Subject: Robot to unpack bags of plastic pellets

Hello,

We run moulding shops, and people still lift 25 kg woven bags off pallets, cut them open over a hopper and shake them out. We want a column-type bag unpacking robot that does this by itself: take the bag, carry it over the hopper's fixed knife, shake it empty and get rid of the empty bag every time. We expect to order 100 a year. It is a middle-priced product: it has to pay back against hand work, but must not stop the line.

It should empty 100 bags an hour. Bags measure about 800 x 500 mm. Some sites will change to 50 kg bags, so please allow 60 kg under the gripper. Bag centres lie 1.0 to 1.9 m from the column's centre, on pallets and a hopper spread over 270 degrees. The lowest bag lies on a 150 mm pallet, the highest has its top at 1.7 m, and each must rise 300 mm clear of the stack.

The foot has to fit a circle of 1.0 m, the roof beams are at 3.6 m, and our floors allow 1,000 kg. We supply 380 V three-phase for 6.55 kW installed, and air at 6 bar. The control cabinet, fence, hopper and knife are ours. The gripper must bolt on with the hole pattern of ISO 9409-1-80-6-M8, which our other tools have.

The halls are indoors, with dust and loose pellets. A held bag must not fall if power or air fails. The robot has to meet ISO 10218-1, including end stops that hold at full speed and load. The gripper should last 2 million bags, and our fitters must be able to change any motor without unbolting the robot from the floor.

Regards,
Head of materials handling

**Design reasoning**

## What the bag asks of the arm

I rate the arm for 72 kg, which leaves a margin over the 60 kg asked. With a gripper of about 16 kg, 88 kg hangs from the wrist. 100 bags an hour leave 36 s for each.

Arms of 1,050 and 1,100 mm reach 2,150 mm. Folded to 135°, they bring the wrist to 824 mm from the column's axis, inside the nearest bag. A lift of 1,956 mm takes the needle tips from 150 to 2,106 mm above the floor.

## Keeping the weight off the motors

| Choice | Taken | Alternative | Why it loses |
|---|---|---|---|
| Layout | Column; slew, elbow and wrist all turn about vertical axes | Arm with a horizontal shoulder | Its shoulder must hold 88 x 9.81 x 1.9 = 1,640 Nm all the time |
| | | Gantry | Its legs stand outside the 1.0 m circle |
| Lift | Two roller chains and a counterweight | Ball screw, 32 mm | At 880 mm/s and 40 mm lead it turns at 1,320 rpm; over 2.16 m it whirls near 900 |
| Grip | Two rows of needles that spread | Suction | Woven cloth leaks air |
| | | Forks under the bag | No gap under a stacked bag |
| Elbow stop | Crash tube | Rubber-like pad | With the drive at its peak, its force rises over 40 mm to about 2 x 471 / 0.04 = 24 kN, and it throws the arm back |

Of the four axes, only the lift works against gravity. Its moving parts and load weigh about 199 kg, the counterweight 114 kg. The drive holds 85 kg, or 830 N. Without the counterweight it would hold 1,950 N, and a 4 m/s² ramp would take 199 x 13.8 = 2,750 N of its 3,000 N before friction.

## What each axis must push

The ramps are those for the rated load; the wrist is taken to reach full speed in 0.5 s.

| Axis | Needed | Available |
|---|---|---|
| Slew, 55°/s | 560 kg m² x 1.31 rad/s² = 730 Nm; about twice that when the elbow ramps too | 1,400 Nm rated, 3,200 Nm peak |
| Lift, 880 mm/s | 830 N + 313 kg x 4 m/s² = 2,080 N, before friction and the rotor | 3,000 N rated |
| Elbow, 135°/s | 121 kg m² x 2.62 rad/s² = 317 Nm; about 670 Nm when the slew ramps too | 230 Nm rated, 690 Nm peak |
| Wrist, 225°/s | 72 kg bag, 5.3 kg m² x 7.9 rad/s² = 42 Nm | 70 Nm rated |
| Needle row | 353 N x 80 mm x sin 56° = 23 Nm at rest; 32 Nm on the lift's ramp, 41 Nm in a brake stop | 1,057 N x 46.7 mm = 49 Nm |

The slew has a 2.3 kW servo, a 30:1 reducer and a 19-tooth pinion in a 76-tooth ring: 120:1 in all. The lift has 3.1 kW and 15:1, the elbow 0.75 kW and a 121:1 cycloidal reducer, the wrist 0.4 kW and 80:1. Together that is 6.55 kW.

The elbow reducer's own bearings carry the forearm. Load and forearm tilt them with about 1,120 Nm, and with 1,570 Nm on the lift's ramp; they are rated for 1,660 Nm. This sets the 4 m/s².

At full reach the arm tilts the carriage with about 2,370 Nm. Its blocks stand 370 mm apart, so each of the four carries 3.2 kN, or 4.5 kN on the ramp, against 38.7 kN.

## Holding cloth, then letting it go

Each row has five 10 mm needles on a 20 mm square bar. A 50 mm air cylinder swings the bar outward by 56°, so the cloth is pulled taut between the rows and cannot slide off. Spread, the needles cover 280 x 400 mm, which fits the 800 x 500 mm bag. The two rows pull against each other through the gripper frame, hence its 15 mm plate.

The empty bag may cling. A comb round all ten needles is driven down 100 mm, and its face passes the tips by 28 mm.

## Running into the stops

The motors could turn the slew at 75°/s and the elbow at 148°/s. But a drive that isn't cut adds up to 3,200 x 0.025 / 0.41 = 195 J at the slew's stop and 690 x 0.04 / 0.205 = 135 J at the elbow's. The slew's buffers would then have to take 480 + 195 = 675 J, and the elbow's tube 404 + 135 = 539 J: 175 and 19 J too much. So the drives are set to 55 and 135°/s.

The loaded forearm at full speed then carries 121 x 2.356² / 2 = 336 J. An aluminium crash tube of 30 x 65 mm on each side folds at about 13 kN over 40 mm, which is 520 J, so it stops the arm in about 26 mm, or in 35 mm with the drive at its peak. It works once and must then be replaced. The slew's polyurethane buffers take 500 J each, against 258 J, or 258 + 195 = 453 J with the drive at its peak. The lift has hydraulic absorbers for 340 J, against 180 J, or 180 + 5,400 x 0.025 = 315 J.

## Steelwork without tooling

At 100 robots a year, moulds and dies do not pay. Laser-cut plate, bent where possible and welded into boxes, does.

| Pieces | Material | Process | What it asks of the shape |
|---|---|---|---|
| Base, column, carriage, both arms | S235 | Laser, bend, weld; seats ground, the carriage's milled | Seats within reach of the wheel after welding |
| Most covers, duct, small brackets | DC01 | Laser, bend | Flat blanks, few bends |
| Gripper plates, bars, hangers | 6061-T6 | Laser, saw, mill | Stock sections |
| Needle bars, levers, comb | 304 | Turn, laser | Lever welds with dressed toes |
| Needles | 420 | Turn, harden | Plain round steps |
| Clevises, head shaft, wrist housing and spindle | C45 | Mill, turn | Bar stock |
| Slew pinion | 42CrMo4 | Turn, hob | Splined bore |
| Cable sleeve, weight shoes | Acetal | Turn, laser | Sliding faces |

Motors, reducers, slewing ring, rails, chains, bellows, cylinders, valves and buffers are bought.

## Twelve lines through a turning column

Power, signal, air and earth lines rise on the slew axis between two clamps 1.02 m apart. They twist 165° each way, or 162° a metre; the cable allows 180°. A drag chain follows the lift, a conduit arches over the elbow, and loose hoses loop to the gripper. The hoses limit the wrist to about half of its ±360°, which the model still allows; its drive must be set to ±180°.

## Building it and getting back in

Base, column and arms are welded, stress-relieved, ground and painted. The slew reducer goes in from below, then pinion, ring and turntable. The column follows. The counterweight is lowered into it and parked on a bar through two side holes, so the chains can be pinned to the carriage safely. The head with its shaft goes on before the carriage, hood and bellows after it. Arm, elbow, forearm, wrist and gripper come next, then lines and the remaining covers.

The slew motor leaves sideways through the base, the lift motor behind the hood; the other two stand in the open. The pinion lifts out through the turntable. The slew reducer comes out only downward, so changing it means lifting the robot.

## Check against the brief

| Target | Verdict |
|---|---|
| 100 bags/h | Two 330° slews and two full lifts take 18 of 36 s; shaking time to be tested |
| 60 kg under the gripper | Met: 72 kg, with reduced ramps; at 60 kg the elbow's bearings see 1,570 - 12 x 13.8 x 1.1 = 1,390 of 1,660 Nm. The cloth's hold on the needles is to be tested |
| Bags at 1.0 to 1.9 m, over 270° | Met: 0.82 to 2.15 m, 330° |
| Bags from a 150 mm pallet to 1.7 m, raised 300 mm | Met for the grip: it takes the top bag with the tips at 1,628 mm and can rise 478 mm; the bag's sag to be tested |
| Foot in 1.0 m | Met: 900 mm plate, 904 mm over the slew's buffers |
| Under 3.6 m | Met: 3.25 m over the hood; with the lift at its top the elbow's conduit comes about as high |
| 1,000 kg | Met by estimate: 800 kg planned; the parts add up to about 880 kg, or 952 kg with the rated load. The first robot must be weighed |
| 380 V, 6.55 kW, 6 bar | Power missed by 2%: the four motors take all 6.55 kW, and the 24 V supply adds 24 x 6 = 144 W, so the buyer must be asked for 6.7 kW; the cabinet must also make 220 V for elbow and wrist, and 24 V for brakes and valves |
| ISO 9409-1-80-6-M8 holes | Met: the extension has the holes and the standard's 50 mm recess, and a ring in the tool plate fits it; a spigot that stands out would ask a bore to suit of every other tool |
| Empty bag off every time | To be tested |
| Bag held without power or air | Brakes hold slew, lift and elbow; valves shut the air in. Leakage to be tested. A torn hose would still drop the bag, so each claw cylinder has a pilot-operated check valve at its gripping port, with a hand vent so that fitters can slacken the needles |
| ISO 10218-1 | End stops met by sums, even with a drive at its peak; those of slew and elbow then have 9% in hand and those of the lift 7%, on estimated masses, so buffers, crash tubes, absorbers, post and lugs are to be proved by a blow on the first robot; the rest of the standard to be assessed |
| Dust and pellets | Rails behind bellows, ring sealed; to be tested |
| 2 million bags | To be tested, once the wear of bushes and cylinders and the fatigue of the lever welds are worked out |
| Motors changed in place | Met for slew, elbow and wrist; the lift is run down first, as its brake comes off with its motor; if the motor is dead, a hand clamp, not in the model yet, must go with each robot and hold the 830 N: a steel bow, set on a lift rail under the carriage's block with the bellows let down. Its M10 screw at 20 Nm presses with about 10 kN, which holds 2 x 0.1 x 10,000 = 2,000 N |
| Middle price | Not costed; parts and labour must be priced and set against hand work |

These weak spots stay open:

- The elbow runs close to its limits: 95% of its bearing rating and 97% of its peak torque. If the first robot measures higher, its ramps must come down.
- The end stops of slew and elbow rely on the speed limits set in their drives. At the motors' rated speeds they can't take a drive that isn't cut. Either the limits must be safety-rated, or the buffers larger.
- The lift's range ends with the needle tips at 150 mm, level with the pallet. The absorber yields 5 to 30 mm below that, so in an overrun the tips stay 120 mm above the floor but can run up to 30 mm into an empty pallet. The lower stop and switch must go up 30 mm; the buyer has yet to say whether the lowest bag is the 102 mm thick that this asks.
- Play in gears and splines gives about 1 mm each way at the tool, before the reducer's own.
- The lift's absorbers are locked by threadlocker, as a lock nut has no room under the bellows; its hold must be checked after the blow.

design.py (build123d, millimetres) builds the pieces and their assembly, and ends with product, the parts list, where each made piece names the folder of its shop programs. Its other words: bodies: what moves as one, the first standing still; joins: how the copies of a body hold; joints: a tree, each at 0 in the pose drawn; loops: pins that close a linkage; couples: gears, screws, belts and cables; cables: drawn only; order: each copy with the way it comes from, and how far; show: about six seconds of the product at work; stands: false if it is held, hung or bolted down; mounted: what a wall, door or bench holds; slings: cloth or cord fast to two bodies; carries: the load of its use; yearly: how many are made in a year; spec: the ratings, loads, sizes and flows of such a product; drives: what moves each axis; tools: tool points with their payload; unit: two parts of one bought reducer or screw. Part 1 of 5:

FILE: design.py
"""Column-type bag unpacking robot: slew, lift, elbow and wrist, with a needle gripper."""
import math
from collections import namedtuple

from build123d import *


# Axes
UPPER_ARM, FOREARM = 1050, 1100
ELBOW_POSE, WRIST_POSE = -63, 91
SLEW_SWING, ELBOW_SWING, WRIST_SWING = 165, 135, 360
LIFT_DOWN, LIFT_UP = 1301, 655  # at the bottom the needle tips are level with a 150 pallet

# Threads and fits
PITCH = {3: 0.5, 4: 0.7, 5: 0.8, 6: 1, 8: 1.25, 10: 1.5, 12: 1.75, 16: 2}
CLEAR = {3: 3.4, 4: 4.5, 5: 5.5, 6: 6.6, 8: 9, 10: 11, 12: 13.5, 16: 17.5}
HEAD = {3: 5.5, 4: 7, 5: 8.5, 6: 10, 8: 13, 10: 16, 12: 18, 16: 24}
HEX_KEY = {3: 2.5, 4: 3, 5: 4, 6: 5, 8: 6, 10: 8, 12: 10, 16: 14}
SINK = {6: 11, 8: 15, 10: 18, 12: 20}  # counterbores, 1 deeper than the head is high
KEYS = {14: (5, 2), 19: (6, 2.5), 22: (6, 2.5), 30: (8, 3)}  # DIN 6885: width, height over the shaft
SPLINES = {16: (0.8, 18), 40: (2, 18)}  # DIN 5480: module, teeth
SPLINE_PLAY = 0.04  # comes off each tooth of a shaft: a close sliding fit, with the reducers' shafts ordered in grade 6 and each broached hub tried with a go gauge
SLIP = 0.04  # comes off a spigot or shaft that is pushed in by hand
PRESS = 0.02  # a dowel's hole is reamed so much under where it is pressed in, and over where it slips in
KEY_PLAY = 0.3  # over a key's back
TOOLING_D, CARRIAGE_TOOLING, SEAT_TOOLING = 7, [(-50, -35), (-50, 35), (50, -35), (50, 35)], [(-255, 0), (-85, -62), (-85, 62), (73, 0)]  # holes that hold a plate on the mill
GRIND = 0.5  # ground off a plate where a bearing, guide or flange sits
SHOULDER = 2  # the step that locates a slewing ring or a guide block
LEAD_IN = 0.5
EDGE_BREAK = 0.5  # at 45 degrees, on the large plates' cut edges that a hand meets
UP, DOWN, FRONT, BACK, FAR, NEAR = (0, 0, 1), (0, 0, -1), (1, 0, 0), (-1, 0, 0), (0, 1, 0), (0, -1, 0)
ON = (Align.CENTER, Align.CENTER, Align.MIN)
UNDER = (Align.CENTER, Align.CENTER, Align.MAX)


def circle_of(diameter, count, start=0):
    return [(diameter / 2 * math.cos(a), diameter / 2 * math.sin(a)) for a in (math.radians(start + 360 * k / count) for k in range(count))]


def grid_of(us, vs):
    return [(u, v) for u in us for v in vs]


def both(size, middle=0):
    return (middle - size, middle + size)


# Servo motors, with the usual 130, 80 and 60 flanges
Servo = namedtuple("Servo", "flange pilot circle screw ear shaft shaft_l body cap")
SLEW_SERVO = Servo(130, 110, 145, 8, 12, 22, 50, 208, 25)
LIFT_SERVO = Servo(130, 110, 145, 8, 12, 22, 50, 208, 25)
ELBOW_SERVO = Servo(80, 70, 90, 5, 8, 19, 35, 130, 22)
WRIST_SERVO = Servo(60, 50, 70, 4, 8, 14, 30, 84, 10)
STATOR_END = 0.72  # of the body's length; brake and encoder lie behind it

# Base
FLOOR_D, FLOOR_HOLE, FLOOR_T = 900, 520, 20
ANCHOR_D, ANCHORS = 18, circle_of(840, 10, 18)
DRUM_D, DRUM_T, DRUM_H = 560, 10, 225
RIB_ANGLES, RIB_T, RIB_R = [180 + 40 * k for k in range(1, 9)], 12, 395  # the stop post is the ninth rib
RIBS = len(RIB_ANGLES)
SERVICE_ARC, SERVICE_Z, COVER_ARC, COVER_GAP, COVER_H = 30, (8, 186), 36, 2, 200  # the slew motor's way in and out
COVER_BOLTS = [Rot(0, 0, a) * Pos(DRUM_D / 2, 0, z) * Rot(0, 90, 0) for a in both(16.6) for z in (40, 160)]
GRILLE_ANGLES, GRILLE_VENTS = (80, 240, 280), (-8, -4, 0, 4, 8)
VENT_ANGLES, VENT_ARC, VENT_Z = [a + b for a in GRILLE_ANGLES for b in GRILLE_VENTS], 2, (60, 170)
DECK_D, DECK_T, DECK_Z = 630, 20, FLOOR_T + DRUM_H
SOCKET_ANGLE, SOCKET_Z, NECK_R, NECK_W, NECK_H, NECK_L, NECK_T, SOCKET_T = 120, 130, 255, 120, 160, 60, 5, 6
Housing = namedtuple("Housing", "at screws")  # heavy-duty connectors of two sizes, so that neither plug fits the other's socket
POWER_SOCKET, SIGNAL_SOCKET = Housing((-27, 12), 103), Housing((27, 12), 83)  # sizes 16B and 10B
SOCKETS, SOCKET_W, AIR_INLET = (POWER_SOCKET, SIGNAL_SOCKET), 43, (0, -60)
POWER_CONTACTS = {4: grid_of((-9, 0, 9), (-27, -9)), 2.5: grid_of((-8, 0, 8), both(4, 9)), 1.6: grid_of((-8, 0, 8), both(4, 27))}  # by diameter: 40, 16 and 10 A
SIGNAL_CONTACTS = {1.6: grid_of(range(-10, 11, 4), range(-21, 22, 7))}

# Slew
RING_Z, RING_H, RING_STEP, RING_D, RACE_D = DECK_Z + DECK_T - SHOULDER, 56, 10.5, 616, 544
OUTER_PILOT, INNER_PILOT = RACE_D + 2, RACE_D - 2  # the outer ring's bore goes over the deck's spigot, the inner ring's rim into the turntable
DECK_SEAT, TABLE_SEAT = (OUTER_PILOT / 2 - SLIP, DECK_D / 2), (220, INNER_PILOT / 2 + SLIP)
DECK_TOOLING, TABLE_TOOLING = circle_of(400, 5), circle_of(600, 4, 45)  # holes that hold the plates on the gantry
OUTER_BOLTS, INNER_BOLTS = circle_of(590, 18, 10), circle_of(505, 18, 0)
MODULE, RING_TEETH, PINION_TEETH, BACKLASH, SLEW_RATIO = 6, 76, 19, 0.05, 30  # the backlash comes off each wheel: with the spline's play, about 1 each way at the tool
PINION_X, PINION_Z, PINION_W, PINION_BORE, PINION_SEAT, PINION_HUB = -MODULE * (RING_TEETH - PINION_TEETH) / 2, RING_Z + 3, 50, 40, 32, 9
SLEW_PILOT, SLEW_BOLTS, SLEW_DROP, SLEW_NECK = 130, circle_of(165, 4, 45), 150, 110
TABLE_D, TABLE_T, TABLE_Z = 660, 25, RING_Z + RING_H - SHOULDER
PINION_WAY, PINION_COVER_HOLES = 128, grid_of([0], both(75))  # the pinion comes out through the turntable
TOOTH_NIPPLES = [circle_of(MODULE * RING_TEETH, RING_TEETH)[k] for k in both(6, RING_TEETH // 2)]
RACE_NIPPLES = [Rot(0, 0, a) * Pos(RING_D / 2, 0, RING_H / 2) * Rot(0, 90, 0) for a in (80, 260)]
KEY_HOLE_D, KEY_HOLES = 12, OUTER_BOLTS[4::9]  # a hex key reaches the outer ring's screws through these, as the column is turned
Buffer = namedtuple("Buffer", "d height thread stud")
SLEW_BUFFER, SLEW_STOP_R, SLEW_STOP_Z, STOP_POST_T, SLEW_STOP = Buffer(75, 50, 12, 14), 410, TABLE_Z + TABLE_T / 2, 30, SLEW_SWING + 1.5
SLEEVE_D, SLEEVE_BORE, SLEEVE_L, SLEEVE_LIP, SLEEVE_BOLTS = 72, 62, 94, 6, circle_of(86, 3)
LOOM = {"lower limit": 4, "air": 8, "valves": 6, "earth": 4, "pump": 4, "upper limit": 4, "lift power": 10, "lift encoder": 6,
        "elbow power": 8, "elbow encoder": 6, "wrist power": 8, "wrist encoder": 6}  # diameters of what passes the sleeve
LOOM_WAYS, CLAMP_H = dict(zip(LOOM, circle_of(42, len(LOOM)))), 20
LOOM_TUBE_D, LOOM_TOP, STAY_H = 65, 1300, 50  # the loom twists freely from the clamp in the deck to that in this tube's top

# Column
FOOT_Z, FOOT_T, FOOT_BOLTS = TABLE_Z + TABLE_T, 20 - GRIND, grid_of((-70, 30, 85), both(185)) + grid_of([190], both(225))  # clear of the drag chain
FOOT_DOWELS = grid_of([-20], both(205))
COLUMN_Z, COLUMN_TOP = FOOT_Z + FOOT_T, 3040
COLUMN_BACK, COLUMN_FACE, COLUMN_HALF, WALL, WALL_BEND = -70, 230, 150, 6, 10
RAIL_PLATE_T, RAIL_X, SEAT_PLAY = 15, COLUMN_FACE - GRIND, 2
WALL_END = COLUMN_FACE - RAIL_PLATE_T
NEAR_WALL = [(COLUMN_BACK, 0), (COLUMN_BACK, -COLUMN_HALF), (WALL_END, -COLUMN_HALF)]
FAR_WALL = [(x, -y) for x, y in reversed(NEAR_WALL)]
HATCH_Z, HATCH_HOLES, SHEET = (600, LOOM_TOP + 30, 2760), grid_of(both(85), both(100)), 2
# A bar pushed through both pads slings the column, or parks the counterweight with its chain pins behind the top hatch
PAD_AT, PAD_W, PAD_H, PARKING_D = (89, 2256), 80, 106, 50
PUMP_Z, PUMP_HOLES = 1060, grid_of(both(68), [30])
GROMMET_AT, GROMMET_D, LEAD_AT, LEAD_D, NOZZLE_Y = (40, PUMP_Z + 110), 18, (40, COLUMN_Z + 30), 12, 80
DRAIN_AT, PLUG_D, PLUG_L = (-40, COLUMN_Z + 11), 10, 8  # the column's closed foot catches 1.8 l of spent chain oil
DUCT_X, DUCT_W, DUCT_DEPTH, DUCT_TOP, DUCT_IN, DUCT_OUT = -10, 50, 40, 2120, LOOM_TOP + 140, 1750
DUCT_SECTION = [(-DUCT_W / 2, 0), (-DUCT_W / 2, -DUCT_DEPTH), (DUCT_W / 2, -DUCT_DEPTH), (DUCT_W / 2, 0)]
DUCT_COVER_Z, DUCT_COVER_HOLES = 1725, grid_of([0], both(34))
HOOD_ENTRY = (-28, 2970)

# Lift guides: size 30 profile rails
RAIL_Y, RAIL_Z, RAIL_L, RAIL_W, RAIL_H, RAIL_SINK, RAIL_PITCH = 100, 385, 2840, 28, 26, 12, 80
RAIL_HOLES = list(range(20, RAIL_L, RAIL_PITCH))
DATUM_Y, DATUM_W, DATUM_T, DATUM_L = RAIL_Y - RAIL_W / 2, 8 - GRIND, 4, COLUMN_TOP - RAIL_Z  # each rail is pushed against a strip whose edge is ground with its seat
RAIL_SEATS = [(-DATUM_Y - RAIL_W - SEAT_PLAY, -DATUM_Y), (DATUM_Y, DATUM_Y + RAIL_W + SEAT_PLAY)]
BLOCK_H, BLOCK_W, BLOCK_L, BLOCK_HOLES = 45, 60, 97, grid_of(both(20), both(20))

# Carriage; heights count from its middle
CARRIAGE_X, CARRIAGE_Z, CARRIAGE_W, CARRIAGE_H, CARRIAGE_T = RAIL_X + BLOCK_H - SHOULDER, 2200, 270, 480, 20
BLOCKS = grid_of(both(RAIL_Y), both(185))
BLOCK_SEATS = [(-CARRIAGE_W / 2, BLOCK_W / 2 - RAIL_Y), (RAIL_Y - BLOCK_W / 2 - 1, CARRIAGE_W / 2)]  # the near blocks lie against their shoulder
BLOCK_BOLTS = [(y + u, z + v) for y, z in BLOCKS for u, v in BLOCK_HOLES]
ANCHOR_DEPTH, ANCHOR_H, ANCHOR_BOLTS = 33, 40, grid_of((-30, 0, 30), [0])
STOP_DEPTH, STOP_W, STOP_H, STOP_HOLES, OVERTRAVEL = 32, 76, 40, grid_of(both(26), [9]), 5
STOP_DOWELS, STOP_DOWEL_D = grid_of(both(26), [-10]), 10  # they take the blow in shear
ABSORBER_D, ABSORBER_L, ABSORBER_STROKE, ABSORBER_OUT, ABSORBER_ROD = 25, 110, 25, 30, 8  # rails, bellows and counterweight leave room for its stroke
STOP_REACH = ANCHOR_H / 2 + OVERTRAVEL + ABSORBER_STROKE + ABSORBER_OUT + STOP_H / 2
STOP_Z = (CARRIAGE_Z - LIFT_DOWN - STOP_REACH, CARRIAGE_Z + LIFT_UP + STOP_REACH)
LIMIT_L, LIMIT_T, LIMIT_HOLES = 32, 7, grid_of([0], both(9))  # the anchor begins to cover a switch where the range ends
LIMITS = grid_of([26], (CARRIAGE_Z - LIFT_DOWN - (ANCHOR_H + LIMIT_L) / 2, CARRIAGE_Z + LIFT_UP + (ANCHOR_H + LIMIT_L) / 2))
MANIFOLD_Z, MANIFOLD_HOLES = 228, grid_of(both(20), [0])

# Head and counterweight
TOP_FLANGE_T, HEAD_T = 15, 20
HEAD_Z, HEAD_BOLTS = COLUMN_TOP + TOP_FLANGE_T, grid_of((-35, 30, 95, 195), both(133))
CHAIN_PITCH, CHAIN_ROLLER, SPROCKET_TEETH, SPROCKET_T, CHAIN_Y = 15.875, 10.16, 25, 9.1, 57  # ISO 606 10B-1
CHAIN_PIN, CHAIN_W, LINK_W, LINK_GAP, LINK_H, CHAIN_LINKS = 5.08, 19.6, 13.28, 9.65, 14.7, 165
SPROCKET_R = CHAIN_PITCH / 2 / math.sin(math.pi / SPROCKET_TEETH)
SHAFT_X, SHAFT_D, SHAFT_HALF, LIFT_CENTRE = 187, 30, 86, 70  # the shaft runs in the reducer's two bearings alone, with a sprocket close to each
SHAFT_Z, SHAFT_KEYS, SHAFT_KEY_L, KEYWAY_DEPTH = HEAD_Z + HEAD_T + LIFT_CENTRE, (-68, -20, 20, 68), 28, 4
LIFT_RATIO, LIFT_NECK, LIFT_CASE_W, LIFT_FEET = 15, 112, 88, grid_of((-55, 10), both(28))
WEIGHT_X, WEIGHT_Z, WEIGHT_L, WEIGHT_W, WEIGHT_T, WEIGHTS, SHOE_T = SHAFT_X - SPROCKET_R, 1110, 160, 232, 25, 16, 10
WEIGHT_TOP = WEIGHT_Z + WEIGHTS * WEIGHT_T
# Each of the four shoes shifts 2.5 every way under its washers, and is set to its own guide bar with a feeler gauge, through the hatches
SHOE_L, SHOE_W, SHOE_HOLE, SHOE_BOLTS, SHOE_WASHER_T = 130, 42, 11, grid_of(both(45), [94]), 2
GUIDE_W, GUIDE_T, GUIDE_Z, GUIDE_L = 40, 10, 400, 2620
GUIDE_Y, SHOE_PLAY, WEIGHT_PLAY = COLUMN_HALF - WALL - GUIDE_W / 2, 1, 8
CLEVIS_W, CLEVIS_T, CLEVIS_H, CLEVIS_PIN, CLEVIS_THREAD, TIE_ROD_L, ANCHOR_ROD_L = 20, 25, 55, 47, 20, 460, 345
CLEVIS_EYE, CLEVIS_GAP, CLEVIS_SLOT, CLEVIS_LOCK = 5.1, 13.5, 18, [(0, 10)]  # takes a 10B inner link
TENSION_SLEEVE_D, TENSION_SLEEVE_T, TENSION_SLEEVE_L = 18, 2.5, 224  # brings the nuts out under the carriage, where spanners reach them once the bellows is let down

# Hood and bellows
HOOD_TOP, HOOD_BOTTOM, HOOD_R, HOOD_BACK = 3244, 2920, 115, -180
HOOD_CENTRE = (HOOD_BACK + HOOD_R, HOOD_TOP - HOOD_R)
HOOD_PEAK = HOOD_CENTRE[0] - HOOD_R * math.tan(math.radians(135 / 2))
HOOD_SKIRT = COLUMN_BACK - SHEET
HOOD_SECTION = [(COLUMN_FACE, 0), (HOOD_PEAK, 0), (HOOD_SKIRT, HOOD_PEAK - HOOD_SKIRT), (HOOD_SKIRT, HOOD_BOTTOM - HOOD_TOP)]
HOOD_RADII = (HOOD_R - SHEET, 3)
HOOD_BOLTS = grid_of((-35, 85, 200), [HOOD_BOTTOM + 14])
HOOD_BARS, HOOD_BAR_T, BAR_HOLES, SKIRT_BOLTS = (210, -20), 8, (-100, 0, 100), grid_of(both(100), [HOOD_BOLTS[0][1]])  # the wrap comes off alone
CAP_BOLTS, WRAP_BOLTS = (grid_of([x], BAR_HOLES) for x in HOOD_BARS)
BELLOWS_X, BELLOWS_HALF, PLEAT, FOLDS = (COLUMN_FACE + 2, 289), 140, 24, 54  # a fold shuts to 2 and opens to 43
GUIDED_FOLDS, GUIDE_PLAY = range(12, FOLDS - 11, 6), 0.5  # these have a stiffener that rides on both rails; the end folds stack beyond the rails' ends
FRAME_BOLTS = grid_of([CARRIAGE_X + CARRIAGE_T - 6], both(105))

# Drag chain
DRAG_X, DRAG_R, DRAG_Y, DRAG_W, DRAG_H, DRAG_BEND_Z, DRAG_BEND_LINKS = 205, 105, -180, 50, 30, 1224, 8
DRAG_PITCH = 2 * DRAG_R * math.sin(math.pi / 2 / DRAG_BEND_LINKS)
DRAG_LINKS = (11, 26)  # pitches from the bend to the middle of the fixed and the moving end link
DRAG_FIXED_Z, DRAG_MOVING_Z = (DRAG_BEND_Z + n * DRAG_PITCH for n in DRAG_LINKS)
DRAG_BACK, DRAG_FRONT = both(DRAG_R + DRAG_H / 2, DRAG_X)
DRAG_HOLES, DRAG_BRACKET_T, DRAG_BRACKET_HOLES = both(10, DRAG_Y - 4), 3, grid_of([-24], both(12))
DRAG_BRACKET = [(0, -56), (0, 0), (-38, 0)]

# Upper arm; heights count from its underside
ARM_Z, ARM_HALF, ARM_T, ARM_ROOT_H, ARM_TIP_H, ARM_KNEE = 2075, 90, 6, 270, 140, 935
ROOT_X, ROOT_T = CARRIAGE_X + CARRIAGE_T, 20 - GRIND
ARM_X = ROOT_X + ROOT_T
ARM_ROOF = [(ARM_X, ARM_ROOT_H - ARM_T), (ARM_KNEE, ARM_TIP_H - ARM_T), (UPPER_ARM + ARM_HALF, ARM_TIP_H - ARM_T)]
ARM_SLOPE = math.degrees(math.atan2(ARM_ROOT_H - ARM_TIP_H, ARM_KNEE - ARM_X))
ROOT_BOLTS = grid_of(both(40), (-200, 185)) + grid_of(both(111), (-70, 125))
ROOT_DOWELS, DOWEL_D, DOWEL_L, ROOT_WASHER_T = grid_of(both(111), [-25]), 12, 35, 3
BULKHEAD_BACK, BULKHEAD_SNIP = 100, 8  # closes the box behind the roof's opening, against the twist of a bent elbow; its corners clear the seams
LUG_W, LUG_T, LUG_DROP, SIDE_RIB_Z = 50, 30, 68, 135
LUG_POCKET_D, LUG_POCKET = 40, 20  # takes the buffer's foot, with room for its folds
ELBOW_BUFFER, ELBOW_STOP, STRIKE_X = Buffer(30, 65, 8, 10), ELBOW_SWING + 2, 205  # its axis passes so far from the elbow, square to the forearm's side at the stroke's end
BUFFER_WALL, BUFFER_FOOT, BUFFER_CAP, BUFFER_DOME, BUFFER_FLATS = 1.2, 3, 8, 25, 27  # a crash tube, renewed once it has folded
BUFFER_STROKE = 40
CONDUIT_D, CLIP_X, CLIP_HOLES, TURN_X, TURN_HOLES, TURN_H = 30, 400, grid_of([0], both(27)), 860, grid_of([0], both(32)), 92

# Elbow
ELBOW_RATIO, SEAT_T, SEAT_BACK, ELBOW_PILOT, ELBOW_CASE_D, ELBOW_FLANGE_T = 121, 20 - GRIND, 270, 125, 159, 25
ELBOW_BOLTS, HUB_BOLTS, HUB_PILOT, ELBOW_GAP = circle_of(146, 12, 15), circle_of(80, 8, 22.5), 50, 7
ADAPTER_D, ADAPTER_H = 160, ARM_TIP_H - SEAT_T - ELBOW_FLANGE_T
ADAPTER_ROOF, INPUT_SEAL, INPUT_SEAL_Z, ELBOW_CORD = 39, (30, 47, 7), -29, 2  # the adapter is the reducer's grease chamber
GREASE_FILL, GREASE_VENT = grid_of([0], both(54))

# Forearm; x counts from the elbow, heights from its underside
FORE_ROOT_H, FORE_TIP_H, FORE_T, FORE_TAIL = 123, 70, 4, -100
FORE_Z, FORE_ROOT_W, FORE_TIP_W, FORE_KNEES = ARM_Z - ELBOW_GAP - FORE_ROOT_H, 150, 108, (100, 930)
FORE_TAPER = math.degrees(math.atan2((FORE_ROOT_W - FORE_TIP_W) / 2, FOREARM - FORE_TAIL))
FORE_SLOPE = math.degrees(math.atan2(FORE_ROOT_H - FORE_TIP_H, FORE_KNEES[1] - FORE_KNEES[0]))
HUB_T, WRIST_PLATE_T, HUB_COVER_BOLTS = 12 - GRIND, 10 - GRIND, circle_of(120, 4, 45)
FORE_RIB_X, FORE_RIB_T, FORE_RIB_H, STRIKE_L, STRIKE_T = 197, 10, 95, 50, 10  # two strike plates and the rib between them back the sides where the buffers slide
GLAND_RUN, GLAND_D, FORE_EXIT = 130, 32, 900  # the first gland clears the upper arm with a buffer folded flat
VALVE_X, VALVE_Z, VALVE_HOLES, VALVE_FEET, VALVE_BRACKET_T = 1010, 50, grid_of(both(16), [0]), grid_of([24], both(18)), 3
SWITCH_AT, SWITCH_HOLES = (-20, 68, 68), grid_of(both(9), [0])
VALVE_BRACKET, SHELF_GLAND = [(-60, 112), (0, 112), (0, 0), (36, 0)], -34

# Wrist; heights count from the forearm's underside
WRIST_RATIO, WRIST_FLANGE_D, WRIST_FLANGE_T, WRIST_BOLTS = 80, 100, 8, circle_of(89, 6)
HOUSING_D, HOUSING_BAND_D, HOUSING_LOW_D, HOUSING_STEPS, HOUSING_END = 78, 75, 72, (-13, -23), -80
WRIST_BEARING, WRIST_BEARING_Z, WRIST_SEAL, CUP_SHOULDER, SPINDLE_FILLET = (35, 62, 18), (-72, -45), (45, 62, 7), 56, 0.8
WRIST_CASE_D, WRIST_CASE_END, WRIST_LID_T, WRIST_SHAFT_D, SPINDLE_TOP = 64, -10, 10, 16, -16
SPINDLE_Z, COUPLING_D, COUPLING_T, COUPLING_PILOT, COUPLING_BOLTS = -93, 95, 10, 40, circle_of(80, 6, 30)
EXTENSION_D, EXTENSION_L = 58, 100
TOOL_BOLTS, TOOL_PIN, TOOL_PIN_D = COUPLING_BOLTS, circle_of(80, 1), 8  # holes of ISO 9409-1-80-6-M8; a key reaches the coupling's screws through them
TOOL_FLANGE_T, TOOL_BORE, TOOL_PILOT, TOOL_RECESS, TOOL_RING_L = 14, 25, 50, 8, 6  # the tool plate's ring stands in the flange's recess

# Gripper; heights count from the tool flange
PLATE_T, BAR, BAR_HALF, BAR_BOLTS_Y = 10, 30, 90, both(45)
LEFT_X, SPACER_X, RIGHT_X, UPRIGHT_W = -85, 95, 140, 40
STEP_Z, FRAME_Z, FRAME_L, FRAME_W = -2 * PLATE_T - BAR, -117, 330, 270
FRAME_T = 15  # the frame carries the claws' pull from row to row; it is solid but for the ejector's slot
CROSS_BARS = [(LEFT_X, -PLATE_T - BAR / 2), (RIGHT_X, STEP_Z - BAR / 2)]
UPRIGHT_FEET = grid_of(both(11), [0])
UPRIGHT_BOLTS = [(x + u, y) for x, y in grid_of((LEFT_X, RIGHT_X), both(BAR_HALF + PLATE_T / 2)) for u, _ in UPRIGHT_FEET]
NEEDLE_Y, NEEDLE_Z, NEEDLE_XS, NEEDLE_D, NEEDLE_L, NEEDLE_STUD, NEEDLE_BAR = 120, -204, (-140, -85, 0, 85, 140), 10, 87, 32, 20
TOMMY_D = 3  # a pin through it holds the needle while its nut is tightened
HANGER_T, HANGER_W, HANGER_HOLES, PIVOT_D, BUSH_D = 12, 28, grid_of([0], both(7)), 12, 14
HANGERS = grid_of(both((FRAME_L - HANGER_T) / 2), both(NEEDLE_Y))
HANGER_BOLTS = [(x, y + v) for x, y in HANGERS for _, v in HANGER_HOLES]
NEEDLE_SHOULDER, NEEDLE_JOURNAL, NEEDLE_HOLE, NEEDLE_POINT, NEEDLE_THREAD = FRAME_L / 2 - HANGER_T - 1.3, PIVOT_D - 0.06, 8.2, 40, 16
LEVER_X, LEVER_L, LEVER_T, CLAW_STROKE, CLAW_LENGTH, CLAW_D, CLAW_BORE, CLAW_ROD, PIN_D = -65, 53, 8, 50, 217, 56, 50, 16, 8  # lever and stroke
# The rods draw in and spread the two rows by 56 degrees, so that the taut cloth between them can't slide off
# Each row is held with 49 N m; the rated load asks 23 at rest, 32 on the lift's ramp and 41 in a brake stop
LEVER_EYE = (-CLAW_STROKE / 2, math.sqrt(LEVER_L ** 2 - (CLAW_STROKE / 2) ** 2))
CLAW_Y, CLAW_Z, CLAW_PORTS = -NEEDLE_Y + LEVER_EYE[0] + CLAW_LENGTH, NEEDLE_Z + LEVER_EYE[1], (-25, -95)
YOKE_W, YOKE_L, YOKE_GAP, YOKE_HOLES, FORK_W = 75, 25, CLAW_D + 0.4, grid_of(both(18), [0]), 18
EJECTOR_Z, EJECTOR_W, EJECTOR_L, EJECTOR_STROKE, EJECTOR_BOLTS, EJECTOR_PORTS = -62, 50, 142, 100, grid_of(both(17), both(36)), (-22, -122)
EJECTOR_EAR, STRIPPER_Z, STRIPPER_T, STRIPPER_L, STRIPPER_W, COMB_SLOT = 9, -229, 3, 320, 264, 14  # a comb round all ten needles, whose face passes their tips by 28
STRIPPER_TOOLING = grid_of(both(130), [0]) + grid_of([0], both(90))  # holes that hold the comb on the mill
SENSOR_BRACKET, SENSOR_FEET, SENSOR_HOLES = [(-54, 0), (-88, 0), (-88, -66)], grid_of(both(13), [-64]), grid_of([0], (-30, -55))

# Half sections (radius, height) of the turned pieces
PINION_R = MODULE * (PINION_TEETH + 2) / 2
PINION_HOLE = PINION_BORE - 2 * SPLINES[PINION_BORE][0]
PINION_SECTION = [
    (PINION_HOLE / 2, -PINION_HUB), (35, -PINION_HUB), (35, 0), (PINION_R, 0), (PINION_R, PINION_W), (26, PINION_W), (26, PINION_SEAT), (PINION_HOLE / 2, PINION_SEAT)]
SLEEVE_SECTION = [(SLEEVE_BORE / 2, -SLEEVE_L), (SLEEVE_D / 2 - 0.3, -SLEEVE_L), (SLEEVE_D / 2 - 0.3, 0), (49, 0), (49, SLEEVE_LIP), (SLEEVE_BORE / 2, SLEEVE_LIP)]
CORD_GROOVE, SEAL_FLOOR = (ELBOW_PILOT / 2 + 1.4 * ELBOW_CORD, 0.8 * ELBOW_CORD), ADAPTER_H + INPUT_SEAL_Z - INPUT_SEAL[2]
ADAPTER_SECTION = [
    (CORD_GROOVE[0], 0), (ADAPTER_D / 2, 0), (ADAPTER_D / 2, ADAPTER_H), (ELBOW_SERVO.pilot / 2, ADAPTER_H), (ELBOW_SERVO.pilot / 2, SEAL_FLOOR + 9), (INPUT_SEAL[1] / 2, SEAL_FLOOR + 9),
    (INPUT_SEAL[1] / 2, SEAL_FLOOR), (20.5, SEAL_FLOOR), (20.5, ADAPTER_H - ADAPTER_ROOF), (ELBOW_PILOT / 2, ADAPTER_H - ADAPTER_ROOF), (ELBOW_PILOT / 2, CORD_GROOVE[1]), CORD_GROOVE]
CUP_SEAT = WRIST_BEARING[1] - 0.03  # P7
HOUSING_SECTION = [
    (CUP_SEAT / 2, HOUSING_END), (HOUSING_LOW_D / 2, HOUSING_END), (HOUSING_LOW_D / 2, HOUSING_STEPS[1]), (HOUSING_BAND_D / 2, HOUSING_STEPS[1]),
    (HOUSING_BAND_D / 2, HOUSING_STEPS[0]), ((HOUSING_D - SLIP) / 2, HOUSING_STEPS[0]),
    ((HOUSING_D - SLIP) / 2, FORE_TIP_H), (WRIST_FLANGE_D / 2, FORE_TIP_H), (WRIST_FLANGE_D / 2, FORE_TIP_H + WRIST_FLANGE_T),
    (WRIST_CASE_D / 2, FORE_TIP_H + WRIST_FLANGE_T), (WRIST_CASE_D / 2, WRIST_CASE_END - 1), (CUP_SEAT / 2, WRIST_CASE_END - 1),
    (CUP_SEAT / 2, WRIST_BEARING_Z[1]), (CUP_SHOULDER / 2, WRIST_BEARING_Z[1]), (CUP_SHOULDER / 2, WRIST_BEARING_Z[0] + WRIST_BEARING[2]), (CUP_SEAT / 2, WRIST_BEARING_Z[0] + WRIST_BEARING[2])]
SPINDLE_BORE, SPINDLE_SPLINE_L = WRIST_SHAFT_D - 2 * SPLINES[WRIST_SHAFT_D][0], 32
SPINDLE_SECTION = [
    (COUPLING_PILOT / 2, SPINDLE_Z), (COUPLING_D / 2, SPINDLE_Z), (COUPLING_D / 2, SPINDLE_Z + COUPLING_T), (WRIST_SEAL[0] / 2, SPINDLE_Z + COUPLING_T),
    (WRIST_SEAL[0] / 2, WRIST_BEARING_Z[0]), (WRIST_BEARING[0] / 2, WRIST_BEARING_Z[0]), (WRIST_BEARING[0] / 2, SPINDLE_TOP), (SPINDLE_BORE / 2, SPINDLE_TOP),
    (SPINDLE_BORE / 2, SPINDLE_TOP - SPINDLE_SPLINE_L), (WRIST_SHAFT_D / 2 + 1, SPINDLE_TOP - SPINDLE_SPLINE_L), (WRIST_SHAFT_D / 2 + 1, SPINDLE_Z + 4), (COUPLING_PILOT / 2, SPINDLE_Z + 4)]
SPIGOT_R = (COUPLING_PILOT - SLIP) / 2
EXTENSION_SECTION = [
    (TOOL_BORE / 2, TOOL_RECESS), (TOOL_PILOT / 2, TOOL_RECESS), (TOOL_PILOT / 2, 0), (COUPLING_D / 2, 0), (COUPLING_D / 2, TOOL_FLANGE_T), (EXTENSION_D / 2, TOOL_FLANGE_T),
    (EXTENSION_D / 2, EXTENSION_L - COUPLING_T), (COUPLING_D / 2, EXTENSION_L - COUPLING_T), (COUPLING_D / 2, EXTENSION_L),
    (SPIGOT_R, EXTENSION_L), (SPIGOT_R, EXTENSION_L + 3), (TOOL_BORE / 2, EXTENSION_L + 3)]
SHAFT_SECTION = [(0, -SHAFT_HALF), ((SHAFT_D - 0.02) / 2, -SHAFT_HALF), ((SHAFT_D - 0.02) / 2, SHAFT_HALF), (0, SHAFT_HALF)]  # g6
NEEDLE_SECTION = [(0, -NEEDLE_L), (0.4, -NEEDLE_L), (NEEDLE_D / 2, NEEDLE_POINT - NEEDLE_L), (NEEDLE_D / 2, 0), (4, 0), (4, NEEDLE_STUD - 1), (3, NEEDLE_STUD), (0, NEEDLE_STUD)]


def on_top(points, z=0):
    """Places on a face that looks up; each place's z points out of the work."""
    return [Pos(x, y, z) for x, y in points]


def on_bottom(points, z=0):
    return [Pos(x, y, z) * Rot(180, 0, 0) for x, y in points]


def on_front(points, x=0):
    return [Pos(x, y, z) * Rot(0, 90, 0) for y, z in points]


def on_back(points, x=0):
    return [Pos(x, y, z) * Rot(0, -90, 0) for y, z in points]


def on_near(points, y=0):
    return [Pos(x, y, z) * Rot(90, 0, 0) for x, z in points]


def on_far(points, y=0):
    return [Pos(x, y, z) * Rot(-90, 0, 0) for x, z in points]


def about(centres, points):
    return [(a + u, b + v) for a, b in centres for u, v in points]


def boss(places, d, height):
    with Locations(*places):
        Cylinder(d / 2, height, align=ON)


def block(xs, ys, zs, mode=Mode.ADD):
    with Locations((sum(xs) / 2, sum(ys) / 2, sum(zs) / 2)):
        Box(xs[1] - xs[0], ys[1] - ys[0], zs[1] - zs[0], mode=mode)


def drill(places, d, depth):
    with Locations(*places):
        Cylinder(d / 2, depth, align=UNDER, mode=Mode.SUBTRACT)


def tap_blind(places, m, depth):
    drill(places, m, depth)
    drill(places, round(m - PITCH[m] + 0.01, 1), depth + 3 * PITCH[m])


def counterbore(places, m, depth):
    drill(places, CLEAR[m], depth)
    drill(places, SINK[m], m + 1)


def countersink(places, d):
    """The lead-in at a bore's mouth."""
    with Locations(*places):
        Cone(d / 2 - LEAD_IN, d / 2 + LEAD_IN, 2 * LEAD_IN, align=UNDER, mode=Mode.SUBTRACT)


def rims(plate, axis):
    """The outlines of a plate's two faces."""
    faces = plate.faces().sort_by(axis)
    return faces[0].outer_wire().edges() + faces[-1].outer_wire().edges()


def spigot(d, root, end):
    """The half section of a pilot with a chamfer at its end."""
    back = math.copysign(LEAD_IN, root - end)
    return half_section([(0, root), (d / 2, root), (d / 2, end + back), (d / 2 - LEAD_IN, end), (0, end)])


def spline(size, z, hub=False):
    """The section of a DIN 5480 shaft or of its hub's bore, which bear on their flanks; the flanks are straight"""
    module, teeth = SPLINES[size]
    middle = size / 2 - 0.55 * module
    tooth = [(middle + up * module, (math.pi / 4 - up * math.tan(math.radians(30))) * module - SPLINE_PLAY / 2 * (not hub)) for up in ((-0.5, 0.55) if hub else (-0.55, 0.45))]
    corners = [(r, -half) for r, half in tooth] + tooth[::-1]
    with BuildSketch(Plane.XY.offset(z)) as section:
        outline([tuple(Vector(corner).rotate(Axis.Z, 360 * k / teeth))[:2] for k in range(teeth) for corner in corners])
    return section.sketch


def key_on(shaft, zs):
    width, proud = KEYS[shaft]
    block((0, shaft / 2 + proud), both(width / 2 - 0.01), zs)


def keyway_in(bore, zs):
    width, proud = KEYS[bore]
    block((0, bore / 2 + proud + KEY_PLAY), both(width / 2), zs, Mode.SUBTRACT)


def outline(points):
    """A polygon that faces up, whichever way its corners run."""
    turn = sum(a[0] * b[1] - a[1] * b[0] for a, b in zip(points, points[1:] + points[:1]))
    Polygon(*(points if turn > 0 else points[::-1]), align=None)


def half_section(points, lead_in=0):
    """The sketch to revolve about z. Corners run anticlockwise; the outer ones get the lead-in."""
    around = zip(points[-1:] + points[:-1], points, points[1:] + points[:1])
    outer = [b for a, b, c in around if b[0] > 2 * lead_in and (Vector(b) - Vector(a)).normalized().cross((Vector(c) - Vector(b)).normalized()).Z > 0.9]
    with BuildSketch(Plane.XZ) as section:
        outline(points)
        if lead_in:
            chamfer([v for v in section.vertices() if any(math.dist((v.X, v.Y), p) < 1e-6 for p in outer)], lead_in)
    return section.sketch


def stepped(*steps, play=0):
    """The half section of a solid shaft of steps (diameter, from, to), or of the room round it."""
    with BuildSketch(Plane.XZ) as section:
        for d, z0, z1 in steps:
            with Locations((0, z0 - play)):
                Rectangle(d / 2 + play, z1 - z0 + 2 * play, align=Align.MIN)
    return section.sketch


def folded(points, thickness, radii, plane):
    """The section of a bent sheet, which lies to the left of the points; radii are inside."""
    ways = [(Vector(b) - Vector(a)).normalized() for a, b in zip(points, points[1:])]
    lefts = [Vector(-w.Y, w.X) for w in ways]
    other = [Vector(p) + (a + b) * (thickness / (1 + a.dot(b))) for p, a, b in zip(points, lefts[:1] + lefts, lefts + lefts[-1:])]
    with BuildSketch(plane) as section:
        outline(points + [(p.X, p.Y) for p in reversed(other)])
        for k, radius in enumerate(radii, 1):
            corners = (other[k], Vector(points[k])) if ways[k - 1].cross(ways[k]).Z > 0 else (Vector(points[k]), other[k])
            for corner, r in zip(corners, (radius, radius + thickness)):
                fillet(section.vertices().sort_by_distance(corner)[0], r)
    return section.sketch


def gear_outline(teeth, root, tip, thinner):
    """Involute teeth of 20 degrees, the first along x."""
    pitch_r = MODULE * teeth / 2
    base = pitch_r * math.cos(math.radians(20))
    start = max(base, root)

    def flank(r, side, k, fuller=0):
        roll = [math.tan(a) - a for a in (math.radians(20), math.acos(min(1, base / r)))]
        angle = 2 * math.pi * k / teeth + side * ((math.pi * MODULE / 2 - thinner) / 2 / pitch_r + roll[0] - roll[1] + fuller / r)
        return (r * math.cos(angle), r * math.sin(angle))

    hobbed = [(0, 0.42), (0.16, 0.12), (0.41, 0.03)] if root < base else [(0, 0)]  # a pinion's root fillet, in modules
    with BuildLine() as tooth:
        for side in (-1, 1):
            ends = [start + (tip - start) * (n / 4) ** 1.5 for n in range(5)]
            ThreePointArc(*[flank(r, side, 0) for r in ends[:3]])
            ThreePointArc(*[flank(r, side, 0) for r in ends[2:]])
            if root < start:
                foot = [flank(root + up * MODULE, side, 0, out * MODULE) for up, out in hobbed]
                ThreePointArc(*foot)
                Line(foot[-1], flank(start, side, 0))
        RadiusArc(flank(tip, -1, 0), flank(tip, 1, 0), -tip)
        RadiusArc(flank(root, 1, 0, hobbed[0][1] * MODULE), flank(root, -1, 1, hobbed[0][1] * MODULE), -root)
    return Face(Wire([edge.rotate(Axis.Z, 360 * k / teeth) for k in range(teeth) for edge in tooth.edges()]))


def fore_half(x):
    """Half the forearm's width between its side plates."""
    return FORE_ROOT_W / 2 - FORE_T - (x - FORE_TAIL) * math.tan(math.radians(FORE_TAPER))


def fore_plan(x0, x1):
    return [(x0, -fore_half(x0)), (x1, -fore_half(x1)), (x1, fore_half(x1)), (x0, fore_half(x0))]


def on_roof(x):
    """A place on the upper arm's sloping top."""
    slope = math.radians(ARM_SLOPE)
    return Pos(x, 0, ARM_ROOF[0][1] + ARM_T / math.cos(slope) - (x - ARM_X) * math.tan(slope)) * Rot(0, ARM_SLOPE, 0)


# Where the groups stand
SERVICE_COVER, SLEEVE = Pos(0, 0, FLOOR_T + COVER_GAP), Pos(0, 0, DECK_Z) * Rot(180, 0, 0)
SOCKET_NECK = Rot(0, 0, SOCKET_ANGLE) * Pos(NECK_R, 0, SOCKET_Z)
SOCKET_FACE = SOCKET_NECK * Pos(NECK_L + SOCKET_T, 0, 0)
SLEW_DRIVE, SLEW_INPUT = Pos(PINION_X, 0, DECK_Z), Pos(SLEW_NECK, 0, -SLEW_DROP) * Rot(0, 90, 0) * Rot(0, 0, -90)
SLEW_MOTOR = SLEW_DRIVE * SLEW_INPUT
HEAD_AXIS, LIFT_INPUT = Pos(SHAFT_X, 0, SHAFT_Z), Pos(-LIFT_NECK, 0, 0) * Rot(0, -90, 0)
HEAD_SHAFT, LIFT_MOTOR = HEAD_AXIS * Rot(-90, 0, 0), HEAD_AXIS * LIFT_INPUT
SHAFT_ENDS = [HEAD_AXIS * Rot(90, 0, 0), HEAD_SHAFT]
CARRIAGE, ARM = Pos(0, 0, CARRIAGE_Z), Pos(0, 0, ARM_Z)
CONDUIT_TURN = ARM * on_roof(TURN_X)
ELBOW_DRIVE, ELBOW_MOTOR = Pos(UPPER_ARM, 0, ARM_Z + SEAT_T), Pos(UPPER_ARM, 0, ARM_Z + ARM_TIP_H) * Rot(0, 0, -90)
FORE = Pos(UPPER_ARM, 0, FORE_Z) * Rot(0, 0, ELBOW_POSE)
FORE_ROOF = FORE * Pos(FORE_KNEES[0] + FORE_T * math.sin(math.radians(FORE_SLOPE)), 0, FORE_ROOT_H) * Rot(0, FORE_SLOPE, 0)
VALVE_STAND = FORE * Pos(VALVE_X, 0, FORE_TIP_H)
SHELF = VALVE_STAND * Pos(SHELF_GLAND, 0, VALVE_BRACKET[0][1] + VALVE_BRACKET_T)
WRIST = FORE * Pos(FOREARM, 0, 0)
PRESSURE_SWITCH = WRIST * Pos(*SWITCH_AT)
WRIST_MOTOR = WRIST * Pos(0, 0, FORE_TIP_H + WRIST_FLANGE_T + WRIST_LID_T) * Rot(0, 0, -90)
SPINDLE = WRIST * Rot(0, 0, WRIST_POSE)
TOOL = SPINDLE * Pos(0, 0, SPINDLE_Z - EXTENSION_L)
SIDES = [TOOL, TOOL * Rot(0, 0, 180)]
NEEDLE_BARS = [side * Pos(0, -NEEDLE_Y, NEEDLE_Z) for side in SIDES]
CLAWS = [side * Pos(LEVER_X, CLAW_Y, CLAW_Z) for side in SIDES]
EJECTOR, SENSOR_STAND = TOOL * Pos(0, 0, EJECTOR_Z), TOOL * Pos(RIGHT_X, 0, FRAME_Z)
WEIGHT_RODS, ANCHOR_RODS = grid_of([WEIGHT_X], both(CHAIN_Y)), grid_of([SHAFT_X + SPROCKET_R], both(CHAIN_Y))
NUTS = {8: (13, 6.8), 12: (18, 10.8)}  # ISO 4032: across flats, height
ROD_NUT, LUG_PALM = NUTS[12][1], 1
WEIGHT_CLEVIS_Z, TENSION_NUT_Z = WEIGHT_TOP + ROD_NUT, CARRIAGE_Z - ANCHOR_H / 2 - TENSION_SLEEVE_L
ANCHOR_CLEVIS_Z = 2 * (SHAFT_Z - CLEVIS_PIN) - WEIGHT_CLEVIS_Z - (CHAIN_LINKS - SPROCKET_TEETH / 2) * CHAIN_PITCH
FORE_SIDE = (fore_half(0) + FORE_T) * math.cos(math.radians(FORE_TAPER))  # from the elbow to a side's outer face
DOME_CENTRE = Vector(STRIKE_X, FORE_SIDE + BUFFER_DOME - BUFFER_STROKE)
ELBOW_OVERRUN = math.degrees(math.asin((FORE_SIDE + BUFFER_DOME) / DOME_CENTRE.length) - math.asin(DOME_CENTRE.Y / DOME_CENTRE.length))  # the turn that folds a buffer flat
STOP_LUGS = [ARM * Pos(UPPER_ARM, 0, 0) * Rot(0, 0, s * (ELBOW_STOP + ELBOW_OVERRUN - FORE_TAPER)) * Pos(STRIKE_X, s * FORE_SIDE, 0) * Rot(0, 0, 90 - s * 90)
             * Pos(0, ELBOW_BUFFER.height - BUFFER_STROKE - LUG_POCKET + LUG_T / 2, 0) for s in (-1, 1)]


# Base

def make_floor_plate():
    with BuildPart() as plate:
        with BuildSketch():
            Circle(FLOOR_D / 2)
            Circle(FLOOR_HOLE / 2, mode=Mode.SUBTRACT)
        extrude(amount=FLOOR_T)
        chamfer(plate.edges().filter_by(GeomType.CIRCLE), EDGE_BREAK)
        drill(on_top(ANCHORS, FLOOR_T), ANCHOR_D, FLOOR_T)
        countersink(on_top(ANCHORS, FLOOR_T), ANCHOR_D)
    return plate.part


def drum_windows():
    """Middle angle, arc and heights of each opening: the socket neck's, the motor's, and its vents."""
    neck_arc = 2 * math.degrees(math.asin(NECK_W / (DRUM_D - 2 * DRUM_T))) + 0.1
    return [(SOCKET_ANGLE, neck_arc, both(NECK_H / 2 + 0.1, SOCKET_Z - FLOOR_T)), (0, SERVICE_ARC, SERVICE_Z)] + [(a, VENT_ARC, VENT_Z) for a in VENT_ANGLES]


def make_drum():
    with BuildPart() as drum:
        with BuildSketch():
            Circle(DRUM_D / 2)
            Circle(DRUM_D / 2 - DRUM_T, mode=Mode.SUBTRACT)
        extrude(amount=DRUM_H)
        for angle, arc, (z0, z1) in drum_windows():
            with BuildSketch(Plane.XZ.rotated((0, 0, angle - arc / 2))):
                with Locations((DRUM_D / 2, (z0 + z1) / 2)):
                    Rectangle(4 * DRUM_T, z1 - z0)
            revolve(axis=Axis.Z, revolution_arc=arc, mode=Mode.SUBTRACT)
        skin = drum.faces().sort_by(SortBy.AREA)[-1]
        chamfer([edge for vent in skin.inner_wires().sort_by(SortBy.LENGTH)[:len(VENT_ANGLES)] for edge in vent.edges()], EDGE_BREAK)
        drill([Pos(0, 0, COVER_GAP) * place for place in COVER_BOLTS], 6, DRUM_T + 1)
    return drum.part


def make_service_cover():
    with BuildPart() as cover:
        with BuildSketch(Plane.XZ.rotated((0, 0, -COVER_ARC / 2))):
            with Locations((DRUM_D / 2, 0)):
                Rectangle(SHEET, COVER_H, align=Align.MIN)
        revolve(axis=Axis.Z, revolution_arc=COVER_ARC)
        drill([place * Pos(0, 0, SHEET) for place in COVER_BOLTS], CLEAR[6], SHEET + 1)
    return cover.part


def make_base_rib():
    with BuildPart() as rib:
        with BuildSketch(Plane.XZ):
            outline([(DRUM_D / 2, 0), (RIB_R, 0), (RIB_R, 40), (DECK_D / 2 - 5, DRUM_H), (DRUM_D / 2, DRUM_H)])
        extrude(amount=RIB_T / 2, both=True)
    return rib.part

def make_stop_post():
    buffer_z, deck_top = SLEW_STOP_Z - FLOOR_T, DRUM_H + DECK_T - 2 * SHOULDER
    top = buffer_z + SLEW_BUFFER.d / 2 + 2
    with BuildPart() as post:
        with BuildSketch(Plane.XZ) as side:
            outline([(DRUM_D / 2, 0), (FLOOR_D / 2 - 1, 0), (FLOOR_D / 2 - 1, top), (SLEW_STOP_R - 45, top), (DECK_D / 2, deck_top), (DECK_D / 2, DRUM_H), (DRUM_D / 2, DRUM_H)])
            fillet(side.vertices().group_by(Axis.Y)[-1], 20)
        extrude(amount=STOP_POST_T / 2, both=True)
        chamfer(rims(post, Axis.Y), EDGE_BREAK)
        drill(on_near([(SLEW_STOP_R, buffer_z)], -STOP_POST_T / 2), SLEW_BUFFER.thread, STOP_POST_T)
    return post.part


def make_deck():
    with BuildPart() as deck:
        Cylinder(DECK_D / 2, DECK_T - SHOULDER, align=ON)
        chamfer(rims(deck, Axis.Z), EDGE_BREAK)
        Cylinder(DECK_SEAT[0], DECK_T, align=ON)
        drill(on_top(DECK_TOOLING, DECK_T), TOOLING_D, DECK_T)
        drill([Pos(0, 0, DECK_T)], SLEEVE_D, DECK_T)
        drill([Pos(PINION_X, 0, DECK_T)], SLEW_PILOT, DECK_T)
        countersink(on_bottom([(PINION_X, 0)]), SLEW_PILOT)
        drill(on_top(circle_of(310, 5, 180)[1:], DECK_T), 150, DECK_T)  # hand holes
        drill(on_top(OUTER_BOLTS, DECK_T), 12, DECK_T)
        tap_blind(on_bottom(SLEEVE_BOLTS) + [Pos(0, 0, -DECK_Z) * EARTHS[0]], 5, 12)
        drill(on_top(about([(PINION_X, 0)], SLEW_BOLTS), DECK_T), CLEAR[10], DECK_T)
    return deck.part


def make_socket_neck():
    with BuildPart() as neck:
        with BuildSketch(Plane.YZ):
            RectangleRounded(NECK_W, NECK_H, 2 * NECK_T)
            RectangleRounded(NECK_W - 2 * NECK_T, NECK_H - 2 * NECK_T, NECK_T, mode=Mode.SUBTRACT)
        extrude(amount=NECK_L)
    return neck.part


def socket_holes(housing):
    return grid_of(both(16), both(housing.screws / 2))


def socket_bolts():
    return [hole for housing in SOCKETS for hole in about([housing.at], socket_holes(housing))]


def make_socket_plate():
    with BuildPart() as plate:
        with BuildSketch(Plane.YZ):
            RectangleRounded(NECK_W + 14, NECK_H + 14, 12)
            for housing in SOCKETS:
                with Locations(housing.at):
                    RectangleRounded(36, housing.screws - 17, 3, mode=Mode.SUBTRACT)
        extrude(amount=-SOCKET_T)
        drill(on_front(socket_bolts()), 4, SOCKET_T)
        drill(on_front([AIR_INLET]), 16, SOCKET_T)
    return plate.part


def socket(housing, contacts):
    length = housing.screws - 10
    with BuildPart() as body:
        with BuildSketch(Plane.YZ):
            RectangleRounded(SOCKET_W, housing.screws + 11, 4)
        extrude(amount=4)
        with BuildSketch(Plane.YZ):
            RectangleRounded(SOCKET_W, length, 5)
        extrude(amount=28)
        block((16, 28), both(17), both(length / 2 - 4.5), Mode.SUBTRACT)
        block((-14, 24), both(14), both(length / 2 - 7.5))  # the keyed contact insert
        for d, places in contacts.items():
            drill(on_front(places, 24), d, 8)
        drill(on_front(socket_holes(housing), 4), CLEAR[4], 4)
    return body.part


def make_socket():
    return socket(POWER_SOCKET, POWER_CONTACTS)


def make_signal_socket():
    return socket(SIGNAL_SOCKET, SIGNAL_CONTACTS)


def make_air_inlet():
    with BuildPart() as inlet:
        with BuildSketch():
            RegularPolygon(9.5, 6, major_radius=False)
        extrude(amount=6)
        revolve(stepped((16, -8, 0), (13, -18, 18)), Axis.Z)
        Hole(3)
    return inlet.part


# Slew

def race(play):
    """The row of balls between the slewing ring's two rings."""
    with BuildSketch(Plane.XZ) as row:
        with Locations((RACE_D / 2, RING_H / 2)):
            RegularPolygon(10 + play, 8, major_radius=False, rotation=22.5)
    return row.sketch


def make_slewing_ring_outer():
    with BuildPart() as ring:
        revolve(half_section([(OUTER_PILOT / 2, 0), (RING_D / 2, 0), (RING_D / 2, RING_H - RING_STEP), (OUTER_PILOT / 2, RING_H - RING_STEP)], LEAD_IN), Axis.Z)
        revolve(race(0.1), Axis.Z, mode=Mode.SUBTRACT)
        counterbore(on_top(OUTER_BOLTS, RING_H - RING_STEP), 12, RING_H)
        drill(RACE_NIPPLES, 8, 8)
        drill(RACE_NIPPLES, 4, (RING_D - RACE_D) / 2)
    return ring.part


def make_slewing_ring_inner():
    pitch_r = MODULE * RING_TEETH / 2
    with BuildPart() as ring:
        revolve(spigot(INNER_PILOT, RING_STEP, RING_H), Axis.Z)
        revolve(race(0), Axis.Z)
        extrude(gear_outline(RING_TEETH, pitch_r - 0.8 * MODULE, pitch_r + 1.25 * MODULE, -BACKLASH), RING_H, dir=UP, mode=Mode.SUBTRACT)
        drill(on_top(INNER_BOLTS, RING_H), 12, 25)
    return ring.part


def make_slew_pinion():
    with BuildPart() as pinion:
        extrude(Pos(0, 0, -PINION_HUB) * gear_outline(PINION_TEETH, PINION_R - 2.25 * MODULE, PINION_R + 0.5, BACKLASH), PINION_HUB + PINION_W, dir=UP)
        revolve(half_section(PINION_SECTION, LEAD_IN), Axis.Z, mode=Mode.INTERSECT)
        extrude(spline(PINION_BORE, -PINION_HUB, hub=True), PINION_HUB + PINION_SEAT, mode=Mode.SUBTRACT)
    return pinion.part


def make_pinion_washer():
    with BuildPart() as washer:
        Cylinder(24, 5, align=ON)
        Hole(CLEAR[12] / 2)
    return washer.part
